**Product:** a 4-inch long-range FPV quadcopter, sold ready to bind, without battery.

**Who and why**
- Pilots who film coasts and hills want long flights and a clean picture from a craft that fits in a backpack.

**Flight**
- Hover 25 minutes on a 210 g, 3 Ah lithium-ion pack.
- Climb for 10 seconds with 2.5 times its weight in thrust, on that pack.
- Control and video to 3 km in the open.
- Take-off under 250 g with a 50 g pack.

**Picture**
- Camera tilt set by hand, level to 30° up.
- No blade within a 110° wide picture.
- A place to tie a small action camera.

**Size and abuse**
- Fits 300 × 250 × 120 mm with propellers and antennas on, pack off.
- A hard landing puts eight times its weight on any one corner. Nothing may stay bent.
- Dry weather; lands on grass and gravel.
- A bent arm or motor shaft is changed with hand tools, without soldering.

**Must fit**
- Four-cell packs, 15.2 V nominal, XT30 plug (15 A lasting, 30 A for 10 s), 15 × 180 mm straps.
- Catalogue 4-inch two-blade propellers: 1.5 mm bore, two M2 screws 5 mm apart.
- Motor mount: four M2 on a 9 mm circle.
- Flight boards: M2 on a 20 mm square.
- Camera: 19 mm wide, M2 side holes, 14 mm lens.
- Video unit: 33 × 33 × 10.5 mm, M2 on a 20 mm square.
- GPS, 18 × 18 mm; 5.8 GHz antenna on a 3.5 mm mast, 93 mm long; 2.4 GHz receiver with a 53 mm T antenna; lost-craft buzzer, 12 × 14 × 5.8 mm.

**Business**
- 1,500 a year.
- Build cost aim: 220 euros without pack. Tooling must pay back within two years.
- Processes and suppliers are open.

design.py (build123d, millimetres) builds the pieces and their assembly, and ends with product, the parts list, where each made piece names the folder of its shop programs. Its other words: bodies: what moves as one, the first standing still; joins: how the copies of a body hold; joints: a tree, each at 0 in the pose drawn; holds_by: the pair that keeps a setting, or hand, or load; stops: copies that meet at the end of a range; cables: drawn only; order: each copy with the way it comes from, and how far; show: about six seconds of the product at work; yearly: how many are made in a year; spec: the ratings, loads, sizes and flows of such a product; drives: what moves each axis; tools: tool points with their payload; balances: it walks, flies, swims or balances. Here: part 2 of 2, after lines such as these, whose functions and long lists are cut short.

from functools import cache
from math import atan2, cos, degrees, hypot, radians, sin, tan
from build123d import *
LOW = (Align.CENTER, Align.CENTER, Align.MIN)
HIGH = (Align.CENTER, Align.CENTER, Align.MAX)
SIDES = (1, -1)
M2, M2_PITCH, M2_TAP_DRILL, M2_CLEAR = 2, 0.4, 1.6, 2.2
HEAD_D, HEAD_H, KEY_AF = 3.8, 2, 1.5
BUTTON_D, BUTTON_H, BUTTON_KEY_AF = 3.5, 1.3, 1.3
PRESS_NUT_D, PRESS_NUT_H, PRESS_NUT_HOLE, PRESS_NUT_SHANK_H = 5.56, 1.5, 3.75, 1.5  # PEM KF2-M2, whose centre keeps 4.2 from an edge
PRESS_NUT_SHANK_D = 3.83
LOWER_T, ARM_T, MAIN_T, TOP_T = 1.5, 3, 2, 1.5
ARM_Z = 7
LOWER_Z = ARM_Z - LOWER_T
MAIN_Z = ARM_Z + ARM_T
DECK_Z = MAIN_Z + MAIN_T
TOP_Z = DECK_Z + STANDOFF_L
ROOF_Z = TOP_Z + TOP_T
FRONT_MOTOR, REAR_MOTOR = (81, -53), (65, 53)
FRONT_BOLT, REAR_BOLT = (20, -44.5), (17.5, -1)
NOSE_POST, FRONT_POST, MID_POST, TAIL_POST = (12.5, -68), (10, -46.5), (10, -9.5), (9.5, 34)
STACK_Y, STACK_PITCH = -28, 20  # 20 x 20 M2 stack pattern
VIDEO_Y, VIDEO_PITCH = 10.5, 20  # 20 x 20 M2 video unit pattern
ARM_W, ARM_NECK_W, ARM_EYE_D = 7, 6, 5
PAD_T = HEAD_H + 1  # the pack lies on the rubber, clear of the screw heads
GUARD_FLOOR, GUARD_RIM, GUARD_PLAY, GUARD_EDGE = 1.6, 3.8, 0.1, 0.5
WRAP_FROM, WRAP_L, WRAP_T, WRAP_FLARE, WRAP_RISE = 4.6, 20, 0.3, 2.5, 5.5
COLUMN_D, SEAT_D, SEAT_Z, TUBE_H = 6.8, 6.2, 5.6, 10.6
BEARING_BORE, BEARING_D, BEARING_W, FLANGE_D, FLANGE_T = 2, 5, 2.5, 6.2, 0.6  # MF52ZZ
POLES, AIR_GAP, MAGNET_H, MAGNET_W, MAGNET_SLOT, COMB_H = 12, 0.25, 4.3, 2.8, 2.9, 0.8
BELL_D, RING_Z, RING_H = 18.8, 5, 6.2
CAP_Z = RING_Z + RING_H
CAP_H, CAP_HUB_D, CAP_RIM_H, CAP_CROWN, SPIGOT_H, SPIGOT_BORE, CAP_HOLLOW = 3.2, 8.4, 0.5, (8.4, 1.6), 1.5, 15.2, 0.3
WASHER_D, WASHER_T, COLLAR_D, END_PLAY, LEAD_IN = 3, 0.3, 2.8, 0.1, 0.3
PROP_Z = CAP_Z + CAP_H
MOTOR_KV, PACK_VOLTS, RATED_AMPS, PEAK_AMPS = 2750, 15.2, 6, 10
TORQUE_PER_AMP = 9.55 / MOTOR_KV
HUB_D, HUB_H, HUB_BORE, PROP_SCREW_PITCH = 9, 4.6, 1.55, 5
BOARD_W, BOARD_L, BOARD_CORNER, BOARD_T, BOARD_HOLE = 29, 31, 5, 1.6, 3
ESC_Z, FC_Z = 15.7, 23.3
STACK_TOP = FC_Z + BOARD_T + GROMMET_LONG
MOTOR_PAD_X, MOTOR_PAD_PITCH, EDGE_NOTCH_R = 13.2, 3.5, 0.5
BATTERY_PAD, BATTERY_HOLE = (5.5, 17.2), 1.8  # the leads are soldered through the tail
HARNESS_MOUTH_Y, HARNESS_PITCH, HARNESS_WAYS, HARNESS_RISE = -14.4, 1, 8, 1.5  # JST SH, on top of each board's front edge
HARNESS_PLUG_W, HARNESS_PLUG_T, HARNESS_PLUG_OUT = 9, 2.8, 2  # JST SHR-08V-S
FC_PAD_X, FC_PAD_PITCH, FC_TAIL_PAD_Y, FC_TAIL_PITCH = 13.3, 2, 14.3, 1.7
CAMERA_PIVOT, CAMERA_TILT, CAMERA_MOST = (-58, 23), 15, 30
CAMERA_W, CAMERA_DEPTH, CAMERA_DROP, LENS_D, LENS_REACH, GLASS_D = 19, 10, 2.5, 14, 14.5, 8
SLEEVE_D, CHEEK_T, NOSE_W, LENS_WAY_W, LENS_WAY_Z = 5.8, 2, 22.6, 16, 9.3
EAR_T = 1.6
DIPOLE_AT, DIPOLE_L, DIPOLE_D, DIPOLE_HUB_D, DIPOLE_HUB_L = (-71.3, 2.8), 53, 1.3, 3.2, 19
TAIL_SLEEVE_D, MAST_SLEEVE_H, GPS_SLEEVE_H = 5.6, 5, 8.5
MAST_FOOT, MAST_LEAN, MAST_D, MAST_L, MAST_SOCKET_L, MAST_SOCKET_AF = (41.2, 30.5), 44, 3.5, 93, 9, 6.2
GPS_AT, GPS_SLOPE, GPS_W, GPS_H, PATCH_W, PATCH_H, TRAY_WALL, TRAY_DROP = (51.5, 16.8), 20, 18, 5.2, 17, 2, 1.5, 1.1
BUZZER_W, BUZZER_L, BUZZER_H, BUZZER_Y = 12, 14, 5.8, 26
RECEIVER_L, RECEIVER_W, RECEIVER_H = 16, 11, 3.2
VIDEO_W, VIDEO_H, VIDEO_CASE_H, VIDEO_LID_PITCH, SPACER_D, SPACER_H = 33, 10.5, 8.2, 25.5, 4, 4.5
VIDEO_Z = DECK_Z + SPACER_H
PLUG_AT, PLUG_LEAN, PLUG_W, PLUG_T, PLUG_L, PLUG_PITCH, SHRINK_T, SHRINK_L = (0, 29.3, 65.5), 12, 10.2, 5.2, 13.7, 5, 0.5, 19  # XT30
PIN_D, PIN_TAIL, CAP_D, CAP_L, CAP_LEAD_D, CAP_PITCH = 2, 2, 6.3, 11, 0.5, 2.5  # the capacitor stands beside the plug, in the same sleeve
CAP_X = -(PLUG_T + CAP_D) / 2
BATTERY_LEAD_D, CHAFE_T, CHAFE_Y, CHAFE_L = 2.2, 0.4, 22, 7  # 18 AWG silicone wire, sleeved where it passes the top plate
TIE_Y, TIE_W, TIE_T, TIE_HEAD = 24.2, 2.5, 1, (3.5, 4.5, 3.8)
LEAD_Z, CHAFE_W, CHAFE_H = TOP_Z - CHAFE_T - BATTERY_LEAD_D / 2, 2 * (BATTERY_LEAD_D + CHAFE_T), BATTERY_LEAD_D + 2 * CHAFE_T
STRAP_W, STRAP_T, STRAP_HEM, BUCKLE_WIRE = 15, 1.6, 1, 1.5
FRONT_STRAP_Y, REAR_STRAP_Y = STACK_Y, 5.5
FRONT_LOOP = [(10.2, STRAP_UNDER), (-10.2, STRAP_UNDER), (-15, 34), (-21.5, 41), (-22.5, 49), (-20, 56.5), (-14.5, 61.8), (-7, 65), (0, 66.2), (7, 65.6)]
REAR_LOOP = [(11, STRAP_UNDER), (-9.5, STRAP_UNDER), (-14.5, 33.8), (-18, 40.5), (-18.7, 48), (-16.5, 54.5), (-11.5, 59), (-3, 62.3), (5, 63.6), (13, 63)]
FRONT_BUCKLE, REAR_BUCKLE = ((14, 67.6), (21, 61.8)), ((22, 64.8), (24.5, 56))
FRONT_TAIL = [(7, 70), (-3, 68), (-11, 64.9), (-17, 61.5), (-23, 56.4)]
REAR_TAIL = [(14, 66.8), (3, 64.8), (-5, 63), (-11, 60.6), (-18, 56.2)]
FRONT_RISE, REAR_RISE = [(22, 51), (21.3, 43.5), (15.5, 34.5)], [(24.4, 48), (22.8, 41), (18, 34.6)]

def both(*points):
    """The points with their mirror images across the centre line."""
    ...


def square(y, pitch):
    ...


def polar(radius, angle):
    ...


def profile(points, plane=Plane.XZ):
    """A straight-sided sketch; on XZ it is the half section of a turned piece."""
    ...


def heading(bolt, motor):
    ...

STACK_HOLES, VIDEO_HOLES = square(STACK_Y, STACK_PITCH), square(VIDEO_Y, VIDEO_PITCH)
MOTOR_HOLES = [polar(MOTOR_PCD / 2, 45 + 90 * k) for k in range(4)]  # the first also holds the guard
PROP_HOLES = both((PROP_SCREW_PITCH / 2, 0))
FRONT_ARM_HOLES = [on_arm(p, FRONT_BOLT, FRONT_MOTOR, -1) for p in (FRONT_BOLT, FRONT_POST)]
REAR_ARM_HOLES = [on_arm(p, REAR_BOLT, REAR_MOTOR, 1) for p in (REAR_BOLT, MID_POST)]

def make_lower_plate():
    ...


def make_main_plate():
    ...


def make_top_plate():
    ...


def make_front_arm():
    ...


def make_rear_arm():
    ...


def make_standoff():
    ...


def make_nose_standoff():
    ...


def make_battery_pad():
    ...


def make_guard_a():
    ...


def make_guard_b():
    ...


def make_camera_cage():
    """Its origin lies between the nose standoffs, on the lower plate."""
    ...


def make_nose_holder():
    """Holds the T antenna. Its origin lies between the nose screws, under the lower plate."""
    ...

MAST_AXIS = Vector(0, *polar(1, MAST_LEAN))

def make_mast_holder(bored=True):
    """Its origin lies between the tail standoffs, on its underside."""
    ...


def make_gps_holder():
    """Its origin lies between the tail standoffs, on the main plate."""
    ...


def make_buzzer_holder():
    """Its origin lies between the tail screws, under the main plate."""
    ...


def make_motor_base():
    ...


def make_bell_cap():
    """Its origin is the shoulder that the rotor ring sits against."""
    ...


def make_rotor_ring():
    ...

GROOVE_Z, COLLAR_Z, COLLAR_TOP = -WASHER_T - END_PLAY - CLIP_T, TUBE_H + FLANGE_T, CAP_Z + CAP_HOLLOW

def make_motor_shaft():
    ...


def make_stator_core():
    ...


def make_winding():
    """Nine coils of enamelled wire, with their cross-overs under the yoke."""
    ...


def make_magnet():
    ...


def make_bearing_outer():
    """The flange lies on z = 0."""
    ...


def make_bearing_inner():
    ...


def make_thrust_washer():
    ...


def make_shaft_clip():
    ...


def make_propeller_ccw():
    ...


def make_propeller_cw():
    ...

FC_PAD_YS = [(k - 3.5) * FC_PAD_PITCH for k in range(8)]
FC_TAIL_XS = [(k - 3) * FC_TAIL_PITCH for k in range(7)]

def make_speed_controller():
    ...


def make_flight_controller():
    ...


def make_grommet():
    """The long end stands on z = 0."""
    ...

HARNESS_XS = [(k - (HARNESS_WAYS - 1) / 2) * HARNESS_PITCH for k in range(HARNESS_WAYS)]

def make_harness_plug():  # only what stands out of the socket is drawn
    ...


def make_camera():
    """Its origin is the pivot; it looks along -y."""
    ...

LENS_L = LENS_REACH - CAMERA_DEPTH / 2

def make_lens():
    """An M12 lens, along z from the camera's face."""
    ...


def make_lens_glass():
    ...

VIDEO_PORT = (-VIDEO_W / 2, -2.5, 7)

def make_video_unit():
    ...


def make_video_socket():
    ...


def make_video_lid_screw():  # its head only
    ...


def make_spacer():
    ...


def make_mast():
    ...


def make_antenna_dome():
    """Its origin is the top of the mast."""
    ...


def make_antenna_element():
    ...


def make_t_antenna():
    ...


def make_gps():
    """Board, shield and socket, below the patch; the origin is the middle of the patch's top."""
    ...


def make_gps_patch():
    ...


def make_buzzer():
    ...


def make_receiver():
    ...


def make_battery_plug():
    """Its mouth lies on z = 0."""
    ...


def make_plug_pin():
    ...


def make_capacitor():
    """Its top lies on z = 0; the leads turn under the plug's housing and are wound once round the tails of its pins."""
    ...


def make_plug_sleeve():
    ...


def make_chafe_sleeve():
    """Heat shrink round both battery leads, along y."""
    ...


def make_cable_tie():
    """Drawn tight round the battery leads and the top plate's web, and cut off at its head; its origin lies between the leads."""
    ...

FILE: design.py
def strap(loop, buckle, tail, rise):
    """From the sewn eye down under the top plate, round the pack's room, through the buckle and back on itself."""
    (fold, eye), bend = buckle, (BUCKLE_WIRE + STRAP_T) / 2
    at = lambda centre, angle, radius=bend: Vector(centre) + Vector(polar(radius, angle))
    curve = lambda points, *ends: Spline(points, tangents=[Vector(way).normalized() for way in ends], tangent_scalars=(1, 1))
    with BuildLine():
        runs = [curve([at(eye, -80, bend - 0.3), *rise, loop[0]], (0.1, -1), (-1, 0)), Line(*loop[:2]),
                curve([*loop[1:], at(fold, -80)], (-1, 0), polar(1, 10)), CenterArc(fold, bend, -80, 150),
                curve([at(fold, 70), *tail[:-1]], polar(1, 160), Vector(tail[-1]) - Vector(tail[-2])), Line(*tail[-2:])]
    beside = lambda run, t, side: run @ t + (run % t).rotate(Axis.Z, 90) * side * STRAP_T / 2
    with BuildPart() as band:
        with BuildSketch(Plane.XZ):
            for layer in (runs[:4], runs[3:]):
                with BuildLine():
                    for run in layer:
                        for side in SIDES:
                            if run.geom_type == GeomType.LINE:
                                Line(beside(run, 0, side), beside(run, 1, side))
                            elif run.geom_type == GeomType.CIRCLE:
                                ThreePointArc([beside(run, t, side) for t in (0, 0.5, 1)])
                            else:
                                count = round(run.length / 3)
                                curve([beside(run, k / count, side) for k in range(count + 1)], run % 0, run % 1)
                    Line(beside(layer[0], 0, 1), beside(layer[0], 0, -1))
                    Line(beside(layer[-1], 1, 1), beside(layer[-1], 1, -1))
                make_face()
            hem = [k / 20 for k in range(2, 9)]  # the end is sewn back on itself below the eye
            with BuildLine():
                Spline([runs[0] @ t for t in hem])
                back = Spline([runs[0] @ t + (runs[0] % t).rotate(Axis.Z, -90) * (STRAP_T / 2 + STRAP_HEM) for t in hem])
                for t, end in ((hem[0], 0), (hem[-1], 1)):
                    Line(runs[0] @ t, back @ end)
            make_face()
            with Locations(eye):
                Circle(BUCKLE_WIRE / 2 + 1)
                Circle(BUCKLE_WIRE / 2, mode=Mode.SUBTRACT)
        extrude(amount=STRAP_W / 2, both=True)
        # the free end is rounded
        tip, back = Vector(tail[-1][0], 0, tail[-1][1]), Vector(tail[-2][0], 0, tail[-2][1])
        way = (tip - back).normalized()
        with BuildSketch(Plane(tip, x_dir=way, z_dir=(way.Z, 0, -way.X))):
            with Locations((-2, 0)):
                Rectangle(8, STRAP_W + 2)
            with Locations((0.3 - STRAP_W / 2, 0)):
                Circle(STRAP_W / 2 + 0.15, mode=Mode.SUBTRACT)
        extrude(amount=STRAP_T / 2 + 0.05, both=True, mode=Mode.SUBTRACT)
    return band.part


def make_front_strap():
    return strap(FRONT_LOOP, FRONT_BUCKLE, FRONT_TAIL, FRONT_RISE)


def make_rear_strap():
    return strap(REAR_LOOP, REAR_BUCKLE, REAR_TAIL, REAR_RISE)


BUCKLE_SPAN = 9.1


def make_buckle():
    """A wire ring; its bars lie along y."""
    with BuildPart() as ring:
        with BuildLine() as path:
            FilletPolyline(*[(x * BUCKLE_SPAN / 2, y * (STRAP_W / 2 + 1.3)) for x, y in ((1, 1), (-1, 1), (-1, -1), (1, -1))], radius=1.1, close=True)
        with BuildSketch(Plane(path.line @ 0, z_dir=path.line % 0)):
            Circle(BUCKLE_WIRE / 2 - 0.05)
        sweep(path=path.line)
    return ring.part


MOTOR_WIRE_D = 1.3


def wrap_section(x, lift, grow):
    w, top, bundle = ARM_W / 2 + grow, ARM_T + MOTOR_WIRE_D + 0.2 + lift + grow, 1.5 * MOTOR_WIRE_D + 0.4 + grow
    return profile([(-w, -grow), (w, -grow), (w, ARM_T + grow / 2), (bundle, top), (-bundle, top), (-w, ARM_T + grow / 2)], Plane.YZ.offset(x))


def make_wire_wrap():
    """Cloth tape round an arm and its three wires, along x; it flares where the wires rise."""
    stations = ((0, WRAP_FLARE), (WRAP_RISE, 0), (WRAP_L, 0))
    with BuildPart() as wrap:
        loft([wrap_section(x, lift, WRAP_T) for x, lift in stations], ruled=True)
        loft([wrap_section(x, lift, 0) for x, lift in stations], ruled=True, mode=Mode.SUBTRACT)
    return wrap.part


LEAD_SLEEVE_AT, LEAD_SLEEVE_L = -17, 7


def make_lead_sleeve():
    """Heat shrink on the three leads where they leave the motor; it lies on the arm, along x."""
    with BuildPart() as sleeve:
        with BuildSketch(Plane.YZ):
            with Locations((0, MOTOR_WIRE_D / 2 + 0.5)):
                SlotOverall(3 * MOTOR_WIRE_D + 1.2, MOTOR_WIRE_D + 1)
                SlotOverall(3 * MOTOR_WIRE_D + 0.4, MOTOR_WIRE_D + 0.2, mode=Mode.SUBTRACT)
        extrude(amount=LEAD_SLEEVE_L)
    return sleeve.part


# ---------------------------------------------------------------- standard parts
def shank(length):
    return profile([(0, 0), (M2 / 2, 0), (M2 / 2, 0.24 - length), (0.76, -length), (0, -length)])


def make_cap_screw(length):
    """ISO 4762 M2."""
    with BuildPart() as screw:
        Cylinder(HEAD_D / 2, HEAD_H, align=LOW)
        chamfer(screw.edges().sort_by(Axis.Z)[-1], 0.2)
        revolve(shank(length), Axis.Z)
        with BuildSketch(Plane.XY.offset(HEAD_H)):
            RegularPolygon(KEY_AF / 2, 6, major_radius=False)
        extrude(amount=-1.1, mode=Mode.SUBTRACT)
    return screw.part


def make_button_screw(length):
    with BuildPart() as screw:
        Cylinder(BUTTON_D / 2, BUTTON_H, align=LOW)
        fillet(screw.edges().sort_by(Axis.Z)[-1], 0.8)
        revolve(shank(length), Axis.Z)
        with BuildSketch(Plane.XY.offset(BUTTON_H)):
            RegularPolygon(BUTTON_KEY_AF / 2, 6, major_radius=False)
        extrude(amount=-0.9, mode=Mode.SUBTRACT)
    return screw.part


def make_stack_screw():
    """ISO 7045 M2 x 20."""
    with BuildPart() as screw:
        Cylinder(2, 1.6, align=LOW)
        fillet(screw.edges().sort_by(Axis.Z)[-1], 0.9)
        revolve(shank(20), Axis.Z)
        with BuildSketch(Plane.XY.offset(1.6)):
            Rectangle(2, 0.5)
            Rectangle(0.5, 2)
        extrude(amount=-0.9, mode=Mode.SUBTRACT)
    return screw.part


def make_press_nut():
    """The body stands on z = 0; the serrated shank goes down into the plate."""
    with BuildPart() as nut:
        Cylinder(PRESS_NUT_D / 2, PRESS_NUT_H, align=LOW)
        chamfer(nut.edges().sort_by(Axis.Z)[-1], 0.2)
        Cylinder(PRESS_NUT_SHANK_D / 2, PRESS_NUT_SHANK_H, align=HIGH)
        Cylinder(M2 / 2, 2 * PRESS_NUT_H, mode=Mode.SUBTRACT)
    return nut.part


# ---------------------------------------------------------------- places
# name, side, bolt and motor of the left arm, hand (1 turns anticlockwise), blade angle at rest
ROTORS = [("front left", 1, FRONT_BOLT, FRONT_MOTOR, 1, 86), ("front right", -1, FRONT_BOLT, FRONT_MOTOR, -1, 105),
          ("rear right", -1, REAR_BOLT, REAR_MOTOR, 1, 96), ("rear left", 1, REAR_BOLT, REAR_MOTOR, -1, 93)]
MOUNTS = [Location((side * motor[0], motor[1], MAIN_Z), (0, 0, 90 - side * (90 - heading(bolt, motor)))) for _, side, bolt, motor, _, _ in ROTORS]
MOUNT_HOLES = [[(x, -rotor[4] * y) for x, y in MOTOR_HOLES] for rotor in ROTORS]
BELLS = [Location(mount.position, (0, 0, rotor[5])) for mount, rotor in zip(MOUNTS, ROTORS)]
BOLT_ALONG = [FRONT_ARM_HOLES[0][0]] * 2 + [REAR_ARM_HOLES[0][0]] * 2
OVER = Rot(180, 0, 0)
ARM_PLACES = [mount * (OVER if rotor[4] > 0 else Pos(0, 0, -ARM_T)) for mount, rotor in zip(MOUNTS, ROTORS)]
CAMERA = Location((0, *CAMERA_PIVOT), (-CAMERA_TILT, 0, 0))
LENS = CAMERA * Location((0, -CAMERA_DEPTH / 2, -CAMERA_DROP), (90, 0, 0))
MAST = Location((0, *MAST_FOOT), (MAST_LEAN - 90, 0, 0))
GPS = Location((0, *GPS_AT), (-GPS_SLOPE, 0, 0))
PLUG = Location(PLUG_AT, (PLUG_LEAN, 0, 90))
VIDEO = Pos(0, VIDEO_Y, VIDEO_Z)
HARNESS_ZS = [z + BOARD_T + HARNESS_RISE for z in (ESC_Z, FC_Z)]
BEARING_PLACES = (Pos(0, 0, 0), Pos(0, 0, TUBE_H + FLANGE_T) * OVER)


def buckle_place(y, bars):
    (x0, z0), (x1, z1) = bars
    return Location(((x0 + x1) / 2, y, (z0 + z1) / 2), (0, -heading(*bars), 0))


if __name__ == "__main__":
    front_arm, rear_arm, guard_a, guard_b, post, nose_post = make_front_arm(), make_rear_arm(), make_guard_a(), make_guard_b(), make_standoff(), make_nose_standoff()
    base, cap, ring, shaft, core, winding, magnet = make_motor_base(), make_bell_cap(), make_rotor_ring(), make_motor_shaft(), make_stator_core(), make_winding(), make_magnet()
    outer, inner, washer, clip, wrap, sleeve = make_bearing_outer(), make_bearing_inner(), make_thrust_washer(), make_shaft_clip(), make_wire_wrap(), make_lead_sleeve()
    harness_plug = make_harness_plug()
    nut, grommet, spacer, stack_screw, lid_screw, pin, buckle = make_press_nut(), make_grommet(), make_spacer(), make_stack_screw(), make_video_lid_screw(), make_plug_pin(), make_buckle()
    screw, button = {length: make_cap_screw(length) for length in (4, 6, 7)}, {length: make_button_screw(length) for length in (6, 7, 8, 10)}
    assembly = Compound(children=[
        Pos(0, 0, MAIN_Z) * make_main_plate(),  # Main plate-1
        Pos(0, 0, LOWER_Z) * make_lower_plate(),  # Lower plate-1
        Pos(0, 0, TOP_Z) * make_top_plate(),  # Top plate-1
        *[place * front_arm for place in ARM_PLACES[:2]],  # Front arm
        *[place * rear_arm for place in ARM_PLACES[2:]],  # Rear arm
        *[Pos(*p, DECK_Z) * post for p in both(FRONT_POST, MID_POST, TAIL_POST)],  # Standoff
        *[Pos(*p, ARM_Z) * nose_post for p in both(NOSE_POST)],  # Nose standoff
        *[Pos(*p, DECK_Z) * nut for p in both(FRONT_BOLT, REAR_BOLT)],  # Press nut
        *[Pos(*p, LOWER_Z) * OVER * button[8] for p in both(FRONT_BOLT, REAR_BOLT)],  # Arm screw
        *[Pos(*p, LOWER_Z) * OVER * button[10] for p in both(FRONT_POST, MID_POST)],  # Root screw
        *[Pos(*p, LOWER_Z - EAR_T) * OVER * button[8] for p in both(NOSE_POST)],  # Holder screw
        *[Pos(*p, MAIN_Z - EAR_T) * OVER * button[8] for p in both(TAIL_POST)],  # Holder screw
        *[Pos(*p, ROOF_Z) * screw[6] for p in both(NOSE_POST, FRONT_POST, MID_POST, TAIL_POST)],  # Top screw
        *[mount * Pos(0, 0, -ARM_T) * guard_a for mount in MOUNTS[1::2]],  # Arm guard A
        *[mount * Pos(0, 0, -ARM_T) * guard_b for mount in MOUNTS[::2]],  # Arm guard B
        *[mount * Pos(*holes[0], -ARM_T - GUARD_FLOOR) * OVER * button[7] for mount, holes in zip(MOUNTS, MOUNT_HOLES)],  # Guard screw
        *[mount * Pos(*p, -ARM_T) * OVER * button[6] for mount, holes in zip(MOUNTS, MOUNT_HOLES) for p in holes[1:]],  # Motor screw
        *[mount * base for mount in MOUNTS],  # Motor base
        *[mount * Pos(0, 0, SEAT_Z) * core for mount in MOUNTS],  # Stator core
        *[mount * Pos(0, 0, SEAT_Z) * winding for mount in MOUNTS],  # Stator winding
        *[mount * place * outer for mount in MOUNTS for place in BEARING_PLACES],  # Bearing outer ring
        *[bell * place * inner for bell in BELLS for place in BEARING_PLACES],  # Bearing inner ring
        *[bell * shaft for bell in BELLS],  # Motor shaft
        *[bell * Pos(0, 0, -WASHER_T) * washer for bell in BELLS],  # Thrust washer
        *[bell * Pos(0, 0, GROOVE_Z) * clip for bell in BELLS],  # Shaft clip
        *[bell * Pos(0, 0, CAP_Z) * cap for bell in BELLS],  # Bell cap
        *[bell * Pos(0, 0, RING_Z) * ring for bell in BELLS],  # Rotor ring
        *[bell * Location((0, 0, CAP_Z - SPIGOT_H - MAGNET_H), (0, 0, 360 / POLES * k)) * magnet for bell in BELLS for k in range(POLES)],  # Rotor magnet
        *[bell * Pos(0, 0, PROP_Z) * make_propeller_ccw() for bell in BELLS[::2]],  # Propeller CCW
        *[bell * Pos(0, 0, PROP_Z) * make_propeller_cw() for bell in BELLS[1::2]],  # Propeller CW
        *[bell * Pos(*p, PROP_Z + HUB_H) * screw[7] for bell in BELLS for p in PROP_HOLES],  # Propeller screw
        *[mount * Pos(along + WRAP_FROM, 0, -ARM_T) * wrap for mount, along in zip(MOUNTS, BOLT_ALONG)],  # Wire wrap
        *[mount * Pos(LEAD_SLEEVE_AT, 0, 0) * sleeve for mount in MOUNTS],  # Lead sleeve
        Pos(0, STACK_Y, ESC_Z) * make_speed_controller(),  # Speed controller-1
        Pos(0, STACK_Y, FC_Z) * make_flight_controller(),  # Flight controller-1
        *[Pos(0, STACK_Y + HARNESS_MOUTH_Y, z) * harness_plug for z in HARNESS_ZS],  # Harness plug
        *[Pos(*p, DECK_Z) * grommet for p in STACK_HOLES],  # Grommet
        *[Pos(*p, STACK_TOP) * OVER * grommet for p in STACK_HOLES],  # Grommet
        *[Pos(*p, STACK_TOP) * stack_screw for p in STACK_HOLES],  # Stack screw
        VIDEO * make_video_unit(),  # Video unit-1
        VIDEO * Pos(VIDEO_PORT) * Pos(1.45, -1.2, -0.1) * make_video_socket(),  # Video socket-1
        *[VIDEO * Pos(*p, VIDEO_CASE_H) * lid_screw for p in square(0, VIDEO_LID_PITCH)],  # Video lid screw
        *[Pos(*p, DECK_Z) * spacer for p in VIDEO_HOLES],  # Spacer
        *[Pos(*p, MAIN_Z) * OVER * button[10] for p in VIDEO_HOLES],  # Video screw
        Pos(0, VIDEO_Y, DECK_Z) * make_receiver(),  # Receiver-1
        Pos(0, NOSE_POST[1], ARM_Z) * make_camera_cage(),  # Camera cage-1
        CAMERA * make_camera(),  # Camera-1
        LENS * make_lens(),  # Camera lens-1
        LENS * Pos(0, 0, LENS_L - 1.5) * make_lens_glass(),  # Lens glass-1
        *[CAMERA * Location((side * (CAMERA_W / 2 + CHEEK_T), 0, 0), (0, side * 90, 0)) * screw[4] for side in SIDES],  # Camera screw
        Pos(0, NOSE_POST[1], LOWER_Z) * make_nose_holder(),  # Nose holder-1
        Pos(0, *DIPOLE_AT) * make_t_antenna(),  # T antenna-1
        Pos(0, TAIL_POST[1], TOP_Z - MAST_SLEEVE_H) * make_mast_holder(),  # Mast holder-1
        MAST * make_mast(),  # Antenna mast-1
        MAST * Pos(0, 0, MAST_L) * make_antenna_dome(),  # Antenna dome-1
        MAST * Pos(0, 0, MAST_L) * make_antenna_element(),  # Antenna element-1
        Pos(0, TAIL_POST[1], DECK_Z) * make_gps_holder(),  # GPS holder-1
        GPS * make_gps(),  # GPS module-1
        GPS * make_gps_patch(),  # GPS patch-1
        Pos(0, TAIL_POST[1], MAIN_Z) * make_buzzer_holder(),  # Buzzer holder-1
        Pos(0, BUZZER_Y, MAIN_Z) * make_buzzer(),  # Buzzer-1
        PLUG * make_battery_plug(),  # Battery plug-1
        *[PLUG * Pos(0, side * PLUG_PITCH / 2, -0.5) * pin for side in SIDES],  # Plug contact
        PLUG * Pos(CAP_X, 0, 0) * make_capacitor(),  # Capacitor-1
        PLUG * make_plug_sleeve(),  # Plug sleeve-1
        Pos(0, CHAFE_Y, LEAD_Z) * make_chafe_sleeve(),  # Chafe sleeve-1
        Pos(0, TIE_Y, LEAD_Z) * make_cable_tie(),  # Cable tie-1
        Pos(0, 0, ROOF_Z) * make_battery_pad(),  # Battery pad-1
        Pos(0, FRONT_STRAP_Y, 0) * make_front_strap(),  # Front strap-1
        Pos(0, REAR_STRAP_Y, 0) * make_rear_strap(),  # Rear strap-1
        buckle_place(FRONT_STRAP_Y, FRONT_BUCKLE) * buckle,  # Strap buckle-1
        buckle_place(REAR_STRAP_Y, REAR_BUCKLE) * buckle,  # Strap buckle-2
    ])


# ---------------------------------------------------------------- wiring
def lead(d, colour, *points, last="frame"):
    """A wire through points of the frame; it keeps to the line between each point's neighbours."""
    points = [Vector(p) for p in points]
    chords = [(b - a).normalized() for a, b in zip(points, points[1:])]
    tangents = [(a + b).normalized() for a, b in zip(chords[:1] + chords, chords + chords[-1:])]
    bodies = ["frame"] * (len(points) - 1) + [last]
    return {"d": d, "finish": f"{colour} rubber", "through": [[b, [round(v, 2) for v in p], [round(v, 3) for v in w]] for b, p, w in zip(bodies, points, tangents)]}


def spot(place, *point):
    return (place * Pos(*point)).position


def ways(rows, k, side=1):
    """Where wire k of a bundle passes. A row is a point of the first wire, and the step from one wire to the next."""
    return [Vector(side * (x + k * dx), y + k * dy, z + k * dz) for (x, y, z), (dx, dy, dz) in rows]


FRONT_MOTOR_WAY = [((21.5, -42.5, 15), (0, -1.3, 0)), ((18, -38, 15), (-1, -1.8, 0))]
REAR_MOTOR_WAY = [((20, -1, 15), (-1, 0.8, 0)), ((18, -9, 14.5), (-1.3, 0.3, 0)), ((17, -20, 14), (-1.2, 2.3, 0))]
BATTERY_BEND = 7
BATTERY_WAY = [*[(BATTERY_PAD[0], STACK_Y + BATTERY_PAD[1] + BATTERY_BEND + y, 22.2 + z) for y, z in (polar(BATTERY_BEND, angle) for angle in (180, 150, 120, 90))],
               (4.6, 3, 29.2), (2, 11, 29.2), (1.3, 15, 29.4), *[(BATTERY_LEAD_D / 2, y, LEAD_Z) for y in (CHAFE_Y - 1, CHAFE_Y + 3)],
               *[(1.15, CHAFE_Y + CHAFE_L - 1 + y, LEAD_Z + BATTERY_BEND + z) for y, z in (polar(BATTERY_BEND, angle) for angle in (-90, -60, -30, 0))]]
TAIL_WAY = [((-3, -8.5, 26.9), (1, 0, 0)), ((-3, -3.5, 27.5), (1, 0, 0)), ((-3, 3, 27.5), (1, 0, 0)), ((-3, 20, 27.5), (1, 0, 0)), ((-3, 25, 27.45), (1, 0, 0))]
GPS_WAY = [((0, 28.5, 25.5), (1, 0, 0)), ((-0.5, 34, 20), (0.9, 0, 0))]
BUZZER_WAY = [((-3, 28, 25.5), (1, 0, 0)), ((-3, 29.5, 20), (1, 0, 0))]
VIDEO_WAY = [((-8, -33, 27), (0, 1.3, 0)), ((0, -31, 27.5), (0, 1, 0)), ((12, -28, 27.5), (0, 1, 0)), ((19, -20, 27), (-0.7, 0, -0.5)), ((20, -6, 24), (0, 0, -0.9)), ((19.5, 0, 23.5), (0, 0, -0.9))]
RECEIVER_WAY = [((16.1, -24.3, 25.8), (-0.3, 1.7, -0.2)), ((19.5, -16.9, 23.7), (-0.7, 0.7, -1)), ((18.5, -6, 19.7), (-0.4, -0.1, -0.7)), ((18.5, 5, 17.1), (-0.9, -0.4, -0.7)), ((14.5, 11.5, 14.5), (-0.3, -1, -0.2))]
# The camera's coax lies in a bow under the speed controller, which gives it the slack for the full tilt
CAMERA_COAX_WAY = [(-2, -6, 13.5), (-2, -14, 13), (-9.5, STACK_Y, 13), (-2, -42, 13), (-2, -49, 14)]
NOSE_COAX_WAY = [(2, -4, 12.7), (2, -47, 12.7), (1.5, -51.2, 12.2), (1.3, -53.3, 10.2), (1.1, -55.4, 7.4), (0, -60, 4.5), (0, -66, 3)]
MAST_COAX_WAY = [(-3.5, 33, 24)]


def motor_leads():
    """Three wires lie side by side on each arm, arch over its nut and end under the speed controller."""
    rest, under, leads = MOTOR_WIRE_D / 2 + 0.1, ESC_Z - MOTOR_WIRE_D / 2, []
    for (_, side, _, motor, hand, _), mount, bolt in zip(ROTORS, MOUNTS, BOLT_ALONG):
        fore, mouth = 1 if motor[1] > 0 else -1, bolt + WRAP_FROM
        stations = [(-5.7, 4.4), (-6.3, 3.3), (-7.8, 1.9), (-10, 1.2), (LEAD_SLEEVE_AT + 4, 1.15), (LEAD_SLEEVE_AT, 1.15), (LEAD_SLEEVE_AT - 6, rest), (mouth + WRAP_L, rest), (mouth + 9, rest),
                    (mouth + WRAP_RISE - 0.5, rest + 0.25), (mouth, rest + WRAP_FLARE)]
        for k in range(3):  # k = 0 goes to the pad nearest the board's middle
            along = [spot(mount, x, hand * (1 - k) * MOTOR_WIRE_D, z) for x, z in stations]
            pad = (side * MOTOR_PAD_X, STACK_Y + fore * (k + 0.5) * MOTOR_PAD_PITCH, under)
            leads.append(lead(MOTOR_WIRE_D, "black", *along, *ways(REAR_MOTOR_WAY if fore > 0 else FRONT_MOTOR_WAY, k, side), pad))
    return leads


SIGNAL_D = 0.8
FC_WIRE_Z = FC_Z + BOARD_T + SIGNAL_D / 2
VIDEO_FRONT, VIDEO_BACK = VIDEO_Y - VIDEO_W / 2, VIDEO_Y + VIDEO_W / 2


def tail_lead(k, colour, *rest):
    """From pad k on the flight controller's rear edge, aft over the video unit."""
    return lead(SIGNAL_D, colour, (FC_TAIL_XS[k], STACK_Y + FC_TAIL_PAD_Y, FC_WIRE_Z), *ways(TAIL_WAY, k), *rest)


def other_leads():
    leads = []
    for side, colour in zip(SIDES, ("black", "red")):
        cup = [spot(PLUG, 0, -side * PLUG_PITCH / 2, -z) for z in (SHRINK_L, PLUG_L + PIN_TAIL + 0.5)]
        pad = (BATTERY_PAD[0], STACK_Y + BATTERY_PAD[1], ESC_Z + BOARD_T)
        leads.append(lead(BATTERY_LEAD_D, colour, *[(side * x, y, z) for x, y, z in (pad, *BATTERY_WAY)], *cup))
    mouth, (low, high) = STACK_Y + HARNESS_MOUTH_Y, HARNESS_ZS
    for x, colour in zip(HARNESS_XS, ("red", "black", *["white"] * 5, "black")):  # the harness loops round the flight controller's front edge
        loop = [Vector(x, mouth - HARNESS_PLUG_OUT - 0.6, (low + high) / 2) + Vector(0, *polar((high - low) / 2, angle)) for angle in range(270, 89, -30)]
        leads.append(lead(0.6, colour, (x, mouth, low), (x, mouth - HARNESS_PLUG_OUT + 0.5, low), *loop, (x, mouth - HARNESS_PLUG_OUT + 0.5, high), (x, mouth, high)))
    for k, colour in enumerate(("black", "white", "yellow", "red")):
        leads.append(tail_lead(k + 3, colour, *ways(GPS_WAY, k), *[spot(GPS, k - 1.5, -GPS_W / 2 - y, -4) for y in (3, 0)]))
    for k, colour in enumerate(("red", "black", "white")):
        leads.append(tail_lead(k, colour, *ways(BUZZER_WAY, k), (k - 3, 29.5, MAIN_Z)))
    for k, colour in enumerate(("black", "red", "yellow", "white")):  # both bundles keep above the USB socket's plug
        leads.append(lead(SIGNAL_D, colour, (-FC_PAD_X, STACK_Y + FC_PAD_YS[k], FC_WIRE_Z), *ways(VIDEO_WAY, k), (VIDEO_W / 2, VIDEO_FRONT + 9, 23.7 - 0.9 * k)))
        leads.append(lead(SIGNAL_D, colour, (FC_PAD_X, STACK_Y + FC_PAD_YS[k + 4], FC_WIRE_Z), *ways(RECEIVER_WAY, k), (RECEIVER_L / 2, VIDEO_Y + 1.5 - k, 13.6)))
    leads.append(lead(1.6, "black", (-2, VIDEO_FRONT + 4, VIDEO_Z), *CAMERA_COAX_WAY, spot(CAMERA, -2, CAMERA_DEPTH / 2, -6), last="camera"))
    leads.append(lead(1.1, "grey", (2, VIDEO_Y - RECEIVER_W / 2, 13.4), *NOSE_COAX_WAY, (0, DIPOLE_AT[0] + DIPOLE_HUB_D / 2, DIPOLE_AT[1])))
    leads.append(lead(1.3, "black", spot(MAST, 0, 0, 0), spot(MAST, 0, 0, -4), *MAST_COAX_WAY, (-6, VIDEO_BACK, 22.5)))
    return leads


# ---------------------------------------------------------------- product
def names(piece, *numbers):
    return [f"{piece}-{n}" for n in numbers]


def share(piece, each, k):
    """The copies of a piece that belong to motor k (1 to 4)."""
    return names(piece, *range(each * (k - 1) + 1, each * k + 1))


def every(piece, count):
    return names(piece, *range(1, count + 1))


def put(copies, way=None, travel=25, **more):
    step = {"put": copies if isinstance(copies, list) else [copies], **more}
    return step if way is None else {**step, "from": [round(v, 4) for v in way], "travel": travel}


UP, DOWN, MOTORS = (0, 0, 1), (0, 0, -1), (1, 2, 3, 4)
PROPELLERS = ["Propeller CCW-1", "Propeller CW-1", "Propeller CCW-2", "Propeller CW-2"]
GUARDS = every("Arm guard A", 2) + every("Arm guard B", 2)
ARMS = every("Front arm", 2) + every("Rear arm", 2)


def motor_steps(k):
    rings = [[f"Bearing outer ring-{n}", f"Bearing inner ring-{n}"] for n in (2 * k - 1, 2 * k)]
    return [
        {"group": f"stator {k}", "steps": [put(f"Stator core-{k}"), put(f"Stator winding-{k}", in_place="wound")]},
        # Each finished bell is spun on its shaft and balanced to G6.3 with epoxy putty between the magnets; the dabs differ and aren't drawn
        {"group": f"bell {k}", "steps": [put(f"Bell cap-{k}"), put(f"Motor shaft-{k}", DOWN), put(f"Rotor ring-{k}", DOWN), put(share("Rotor magnet", POLES, k), DOWN)]},
        {"group": f"motor {k}", "steps": [put(f"Motor base-{k}"), put(f"@stator {k}", UP), put(rings[0], DOWN), put(rings[1], UP), put(f"@bell {k}", UP),
                                          put(f"Thrust washer-{k}", DOWN), put(f"Shaft clip-{k}", (*polar(-1, ROTORS[k - 1][5]), 0), 10)]},
    ]


def thread(z0, z1, x=0, y=0, male=False):
    return {"male": male, "d": M2, "pitch": M2_PITCH, "from": [x, y, z0], "to": [x, y, z1]}


def made(folder, material, finish, **more):
    return {"folder": folder, "material": material, "finish": finish, **more}


def bought(name, material, finish, grams, **more):
    return {"bought": name, "material": material, "finish": finish, "grams": grams, **more}

def locked_screw(length, head="button head socket", grade="12.9"):
    return {"bought": f"{head} screw M2x{length}, {grade}, with nylon locking patch", "material": "steel", "finish": "stainless steel" if grade == "A2" else "blackened steel",
            "threads": [thread(0, -length, male=True)]}


PLATE_ALLOY, ARM_ALLOY, FRAME_BLACK = "aluminium 6061-T6", "aluminium 7075-T6", "#26272a anodised"  # the plates are soft enough to take the broaching nuts
TPU, TPU_BLACK = "TPU", "#2b2c2f plastic"
SMOKE = "#66686e clear plastic"
BEARING = "flanged ball bearing MF52ZZ 2 x 5 x 2.5"
CAMERA_UNIT, VIDEO_UNIT = "19 mm HD FPV camera 1080p", "digital video transmitter 5.8 GHz 6 to 25 V 6 W"
ANTENNA_UNIT, GPS_UNIT, PLUG_UNIT = "5.8 GHz LHCP antenna with U.FL lead", "GPS module M10 18 x 18, 5 V 0.2 W", "XT30 battery plug, 15 A lasting and 30 A peak, sleeved"
STRAP_UNIT = "hook-and-loop battery strap 15 x 180 with buckle"

product = {
    "name": "4-inch long-range FPV quadcopter drone",
    "yearly": 1500,
    "pieces": {
        "Main plate": made("main_plate", PLATE_ALLOY, FRAME_BLACK),
        "Lower plate": made("lower_plate", PLATE_ALLOY, FRAME_BLACK),
        "Top plate": made("top_plate", PLATE_ALLOY, FRAME_BLACK),
        "Front arm": made("front_arm", ARM_ALLOY, FRAME_BLACK),
        "Rear arm": made("rear_arm", ARM_ALLOY, FRAME_BLACK),
        "Standoff": made("standoff", "aluminium 6061-T6", "#202124 anodised"),
        "Nose standoff": made("nose_standoff", "aluminium 6061-T6", "#202124 anodised"),
        "Arm guard A": made("guard_a", TPU, TPU_BLACK),
        "Arm guard B": made("guard_b", TPU, TPU_BLACK),
        "Camera cage": made("camera_cage", TPU, TPU_BLACK),
        "Nose holder": made("nose_holder", TPU, TPU_BLACK),
        "Mast holder": made("mast_holder", TPU, TPU_BLACK),
        "GPS holder": made("gps_holder", TPU, TPU_BLACK),
        "Buzzer holder": made("buzzer_holder", TPU, TPU_BLACK),
        "Battery pad": made("battery_pad", "rubber", "black rubber"),
        "Motor base": made("motor_base", "aluminium 7075-T6", "#a99f9a aluminium"),
        "Bell cap": made("bell_cap", "aluminium 7075-T6", "#b9aea8 polished aluminium"),
        "Rotor ring": made("rotor_ring", "free-cutting steel 11SMnPb30", "#a2968f nickel"),
        "Motor shaft": made("motor_shaft", "stainless steel 420", "stainless steel"),
        "Speed controller": made("speed_controller", "FR4", "black plastic"),
        "Flight controller": made("flight_controller", "FR4", "black plastic"),
        "Propeller CCW": bought("4024 two-blade propeller, 1.5 mm T-mount, anticlockwise", "PC", SMOKE, 1.5),
        "Propeller CW": bought("4024 two-blade propeller, 1.5 mm T-mount, clockwise", "PC", SMOKE, 1.5),
        "Stator core": bought("1404 brushless motor stator stack, 9 slots, 0.2 mm insulated laminations, epoxy coated", "electrical steel", "#3d5a45 paint", 2),
        "Stator winding": bought("enamelled copper wire 0.25 mm, 24 turns a tooth in delta, wound for 2750 rpm/V, 15.2 V 10 A", "copper", "copper", 1.3),
        "Rotor magnet": bought("neodymium arc magnet N52H 4.3 x 2.8 x 1.1", "neodymium", "nickel", 0.1),
        "Bearing outer ring": bought(BEARING, "steel", "steel", 0.17),
        "Bearing inner ring": bought(BEARING, "steel", "steel", 0.06),
        "Thrust washer": bought("brass shim washer 2 x 3 x 0.3", "brass", "brass", 0.01),
        "Shaft clip": {"bought": "DIN6799 1.5"},
        "Press nut": bought("M2 broaching nut KF2-M2 with knurled shank", "steel", "zinc steel", 0.33, threads=[thread(-PRESS_NUT_SHANK_H, PRESS_NUT_H)]),
        "Arm screw": locked_screw(8),
        "Root screw": locked_screw(10),
        "Holder screw": locked_screw(8),
        "Top screw": locked_screw(6, "socket cap"),
        "Guard screw": locked_screw(7),
        "Motor screw": locked_screw(6),
        "Propeller screw": locked_screw(7, "socket cap"),
        "Video screw": locked_screw(10),
        "Camera screw": locked_screw(4, "socket cap", "A2"),
        "Stack screw": locked_screw(20, "cross pan head", "A2"),
        "Grommet": bought("silicone damping grommet M2", "silicone", "black rubber", 0.1),
        "Spacer": bought("nylon spacer 2.2 x 4 x 4.5", "PA6", "black plastic", 0.05),
        "Wire wrap": bought("cloth harness tape 20 mm", "fabric", "#303134 fabric", 0.15),
        "Lead sleeve": bought("heat-shrink sleeve 4 mm", "rubber", "black rubber", 0.04),
        "Harness plug": bought("JST SH plug housing SHR-08V-S with crimp contacts", "PA6", "white plastic", 0.08),  # held by friction in its board's socket
        "Camera": bought(CAMERA_UNIT, "aluminium", "#5b5150 paint", 5.5,
                         threads=[{**thread(0, 0), "from": [side * CAMERA_W / 2, 0, 0], "to": [side * (CAMERA_W / 2 - 3), 0, 0]} for side in SIDES]),
        "Camera lens": bought(CAMERA_UNIT, "aluminium", "black plastic", 2.7),
        "Lens glass": bought(CAMERA_UNIT, "glass", "#1a1820 glass", 0.3),
        "Video unit": bought(VIDEO_UNIT, "aluminium", "#2a2b2e paint", 17.2, threads=[thread(0, 4.5, *p) for p in square(0, VIDEO_PITCH)]),
        "Video socket": bought(VIDEO_UNIT, "PA6", "#e8dcc8 plastic", 0.08),
        "Video lid screw": bought(VIDEO_UNIT, "steel", "stainless steel", 0.08),
        "Receiver": bought("2.4 GHz radio receiver, 5 V 0.3 W, sleeved", "PVC", "black plastic", 0.9),
        "T antenna": bought("2.4 GHz T antenna with U.FL lead", "PVC", "black plastic", 0.5),
        "Antenna mast": bought(ANTENNA_UNIT, "PA6", "black plastic", 1.6),
        "Antenna dome": bought(ANTENNA_UNIT, "PC", SMOKE, 0.8),
        "Antenna element": bought(ANTENNA_UNIT, "copper", "#b9a196 aluminium", 0.7),
        "GPS module": bought(GPS_UNIT, "steel", "nickel", 1.5),
        "GPS patch": bought(GPS_UNIT, "ceramic", "#9b5f55 plastic", 3),
        "Buzzer": bought("lost-model buzzer 5 V 0.3 W, self-powered", "ABS", "#cfcac4 plastic", 2.3),
        "Battery plug": bought(PLUG_UNIT, "PA6", "#d9a520 plastic", 0.5),
        "Plug contact": bought(PLUG_UNIT, "brass", "gold", 0.3),
        "Plug sleeve": bought(PLUG_UNIT, "rubber", "#1f2022 rubber", 0.3),
        "Capacitor": bought("electrolytic capacitor 220 uF 25 V low ESR 6.3 x 11", "aluminium", "aluminium", 0.6),
        "Chafe sleeve": bought("heat-shrink sleeve 5 mm", "rubber", "black rubber", 0.04),
        "Cable tie": bought("nylon cable tie 2.5 x 100, black", "PA6", "black plastic", 0.1),
        "Front strap": bought(STRAP_UNIT, "fabric", "#28282b fabric", 2.2),
        "Rear strap": bought(STRAP_UNIT, "fabric", "#28282b fabric", 2.2),
        "Strap buckle": bought(STRAP_UNIT, "steel", "gold", 0.6),
    },
    "bodies": {
        "frame": ["Main plate-1"],
        **{f"{rotor[0]} rotor": [f"Bell cap-{k}", f"Rotor ring-{k}", f"Motor shaft-{k}", f"Shaft clip-{k}", PROPELLERS[k - 1], *share("Rotor magnet", POLES, k),
                                 *share("Bearing inner ring", 2, k), f"Thrust washer-{k}", *share("Propeller screw", 2, k)] for k, rotor in zip(MOTORS, ROTORS)},
        "camera": ["Camera-1", "Camera lens-1", "Lens glass-1", *every("Camera screw", 2)],
    },
    "joins": [
        *[[nut, "Main plate-1", "press"] for nut in every("Press nut", 4)],
        *[[f"Stator core-{k}", f"Motor base-{k}", "glue"] for k in MOTORS],  # retaining compound, as on the rotor ring
        *[[f"Stator winding-{k}", f"Stator core-{k}", "tie"] for k in MOTORS],  # wound on the teeth
        *[[ring, f"Motor base-{k}", "press"] for k in MOTORS for ring in share("Bearing outer ring", 2, k)],
        *[[f"Motor shaft-{k}", f"Bell cap-{k}", "press"] for k in MOTORS],
        *[[f"Rotor ring-{k}", f"Bell cap-{k}", "glue"] for k in MOTORS],
        *[[magnet, f"Rotor ring-{k}", "glue"] for k in MOTORS for magnet in share("Rotor magnet", POLES, k)],
        *[[f"Wire wrap-{k}", ARMS[k - 1], "glue"] for k in MOTORS],  # the tape's own adhesive
        *[["Capacitor-1", pin, "solder"] for pin in every("Plug contact", 2)],
        *[["Cable tie-1", copy, "tie"] for copy in ("Top plate-1", "Chafe sleeve-1")],  # takes the pull on the plug off the solder joints
        ["Receiver-1", "Main plate-1", "glue"],  # double-sided tape, drawn without thickness
        ["Buzzer-1", "Main plate-1", "glue"],  # double-sided tape
        ["Battery pad-1", "Top plate-1", "glue"],  # self-adhesive sheet
        ["T antenna-1", "Nose holder-1", "press"],  # both antennas are pushed in by hand, and the TPU stretches round them
        ["Antenna mast-1", "Mast holder-1", "press"],
        ["GPS module-1", "GPS holder-1", "snap"],
        *[[band, "Top plate-1", "tie"] for band in ("Front strap-1", "Rear strap-1")],  # looped round the plate and shut by buckle and hook tape
        *[[holder, post, "press"] for holder in ("Mast holder-1", "GPS holder-1") for post in names("Standoff", 5, 6)],  # pushed over the knurl
        *[["Camera cage-1", post, "press"] for post in every("Nose standoff", 2)],
    ],
    "joints": [
        *[{"name": f"{rotor[0]} propeller", "type": "hinge", "on": "frame", "moves": f"{rotor[0]} rotor", "at": list(spot(mount, 0, 0, SEAT_Z)), "axis": [0, 0, rotor[4]]}
          for rotor, mount in zip(ROTORS, MOUNTS)],
        {"name": "camera tilt", "type": "hinge", "on": "frame", "moves": "camera", "at": [0, *CAMERA_PIVOT], "axis": [-1, 0, 0],
         "range": [-CAMERA_TILT, CAMERA_MOST - CAMERA_TILT], "holds_by": ["Camera cage-1", "Camera-1"]},  # the two screws squeeze the cheeks onto the camera
    ],
    "stops": [{"joint": "camera tilt", "at": -CAMERA_TILT, "between": ["Camera lens-1", "Camera cage-1"]},
              {"joint": "camera tilt", "at": CAMERA_MOST - CAMERA_TILT, "between": ["Camera-1", "Camera cage-1"]}],
    # Direct drive. The speed is the motor's without load; its propeller holds it to about 32,000 rpm, where it takes 9 A and lifts 3.7 N.
    "drives": [{"joint": f"{rotor[0]} propeller", "by": [f"Stator core-{k}", f"Rotor ring-{k}"], "rated": round(TORQUE_PER_AMP * RATED_AMPS, 3),
                "peak": round(TORQUE_PER_AMP * PEAK_AMPS, 3), "speed": MOTOR_KV * PACK_VOLTS * 6} for k, rotor in zip(MOTORS, ROTORS)],
    "tools": [{"on": "Battery pad-1", "at": [0, -4, ROOF_Z + PAD_T], "payload_kg": 0.21}],  # no payload is rated; this is the heaviest pack that it flies with
    "balances": True,
    # Rails
    #   VBAT  the four-cell pack on the XT30 plug, 15.2 V (17.4 V full), with the capacitor across it: 18 AWG leads to the speed controller's tail. Hover takes 5 A and
    #         full throttle would take 36 A; by the shunt's reading the firmware allows 30 A for 10 s, then the plug's lasting 15 A. Such a craft flies without a fuse.
    #   5 V   step-down converter on the flight controller, 2 A: GPS, receiver, buzzer and the 3.3 V regulator.
    #   3.3 V one regulator on each board: processors, gyro, barometer, log memory. 9 V on the speed controller: gate drivers.
    # Loads
    #   Motors 1 to 4: three 24 AWG leads each to their own bridge, 10 A peak; position from back-EMF, braking by the bridge.
    #   Flight controller: eight-wire harness (VBAT, ground, current, four DShot lines, ground).
    #   Video unit: VBAT, ground and a serial pair from the right edge pads. Camera: coax bundle from the video unit. Mast: U.FL coax.
    #   GPS: 5 V, ground and a serial pair from the rear pads. Buzzer: 5 V, ground and the switched beeper line from the rear pads.
    #   Receiver: 5 V, ground and a serial pair from the left edge pads; coax to the T antenna.
    #   Stop: the radio's arming switch, or the failsafe, has the flight controller stop all four motors; pulling the plug isolates the craft.
    # Leads end on the faces of the bought units, whose own small plugs aren't drawn
    "cables": motor_leads() + other_leads(),
    "order": [  # each lead is laid and soldered with its unit; the two coaxes to the nose go in before the speed controller
        put("Main plate-1"),
        put(every("Press nut", 4), UP),
        put(ARMS, DOWN), put("Lower plate-1", DOWN), put(every("Arm screw", 4), DOWN),
        put(names("Standoff", 1, 2, 3, 4), UP), put(every("Root screw", 4), DOWN),
        put("Receiver-1", UP), put(every("Spacer", 4), UP),
        put(["Video unit-1", "Video socket-1", *every("Video lid screw", 4)], UP), put(every("Video screw", 4), DOWN),
        *[step for k in MOTORS for step in (*motor_steps(k), put(f"@motor {k}", UP))],
        put(every("Lead sleeve", 4), UP),  # slid along the motor's leads and shrunk
        put(every("Motor screw", 12), DOWN), put(GUARDS, DOWN), put(every("Guard screw", 4), DOWN),
        {"group": "speed controller", "steps": [put("Speed controller-1"), put(names("Grommet", 1, 2, 3, 4), UP)]},
        put("@speed controller", UP, 30), put(every("Wire wrap", 4), in_place="wound"),
        {"group": "flight controller", "steps": [put("Flight controller-1"), put(names("Grommet", 5, 6, 7, 8), DOWN)]},
        put("@flight controller", UP), put(every("Stack screw", 4), UP), put(every("Harness plug", 2), (0, -1, 0), 35),  # from the nose, which is still open
        {"group": "nose", "steps": [put("Nose holder-1"), put("T antenna-1", (1, 0, 0), 50)]},
        put("@nose", DOWN), put(every("Nose standoff", 2), UP), put(names("Holder screw", 1, 2), DOWN),
        {"group": "camera", "steps": [put("Camera cage-1"), put(["Camera-1", "Camera lens-1", "Lens glass-1"], UP, 30), put("Camera screw-1", (1, 0, 0), 10), put("Camera screw-2", (-1, 0, 0), 10)]},
        put("@camera", UP, 35),
        put("Buzzer-1", DOWN), put("Buzzer holder-1", DOWN), put(names("Standoff", 5, 6), UP), put(names("Holder screw", 3, 4), DOWN),
        {"group": "GPS", "steps": [put("GPS holder-1"), put(["GPS module-1", "GPS patch-1"], spot(GPS, 0, 0, 1) - GPS.position)]},
        put("@GPS", UP, 30),
        {"group": "mast", "steps": [put("Mast holder-1"), put(["Antenna mast-1", "Antenna dome-1", "Antenna element-1"], MAST_AXIS)]},
        put("@mast", UP),
        {"group": "plug", "steps": [put(["Battery plug-1", *every("Plug contact", 2)]), put("Capacitor-1", PLUG.position - spot(PLUG, 0, 0, 1)), put("Plug sleeve-1", spot(PLUG, 0, 0, 1) - PLUG.position)]},
        put("Chafe sleeve-1", UP),  # slid along the battery leads before they are soldered
        put("Top plate-1", UP, 10), put(every("Top screw", 8), UP), put("Battery pad-1", UP), put("Cable tie-1", in_place="tied"),
        put("@plug", UP),  # it hangs on its leads, which are bent up through the top plate's notch
        put(["Front strap-1", "Strap buckle-1"], in_place="threaded"), put(["Rear strap-1", "Strap buckle-2"], in_place="threaded"),
        put(PROPELLERS, UP), put(every("Propeller screw", 8), UP),
    ],
    "show": [
        {"move": {"camera tilt": -CAMERA_TILT}, "seconds": 0.7},
        {"move": {"camera tilt": CAMERA_MOST - CAMERA_TILT}, "seconds": 1},
        {"move": {f"{rotor[0]} propeller": 720 for rotor in ROTORS}, "seconds": 1.5},
        {"move": {f"{rotor[0]} propeller": 4320 for rotor in ROTORS}, "seconds": 3, "steady": True},
    ],
    "spec": {"grams": 168.4, "volts": PACK_VOLTS},
}
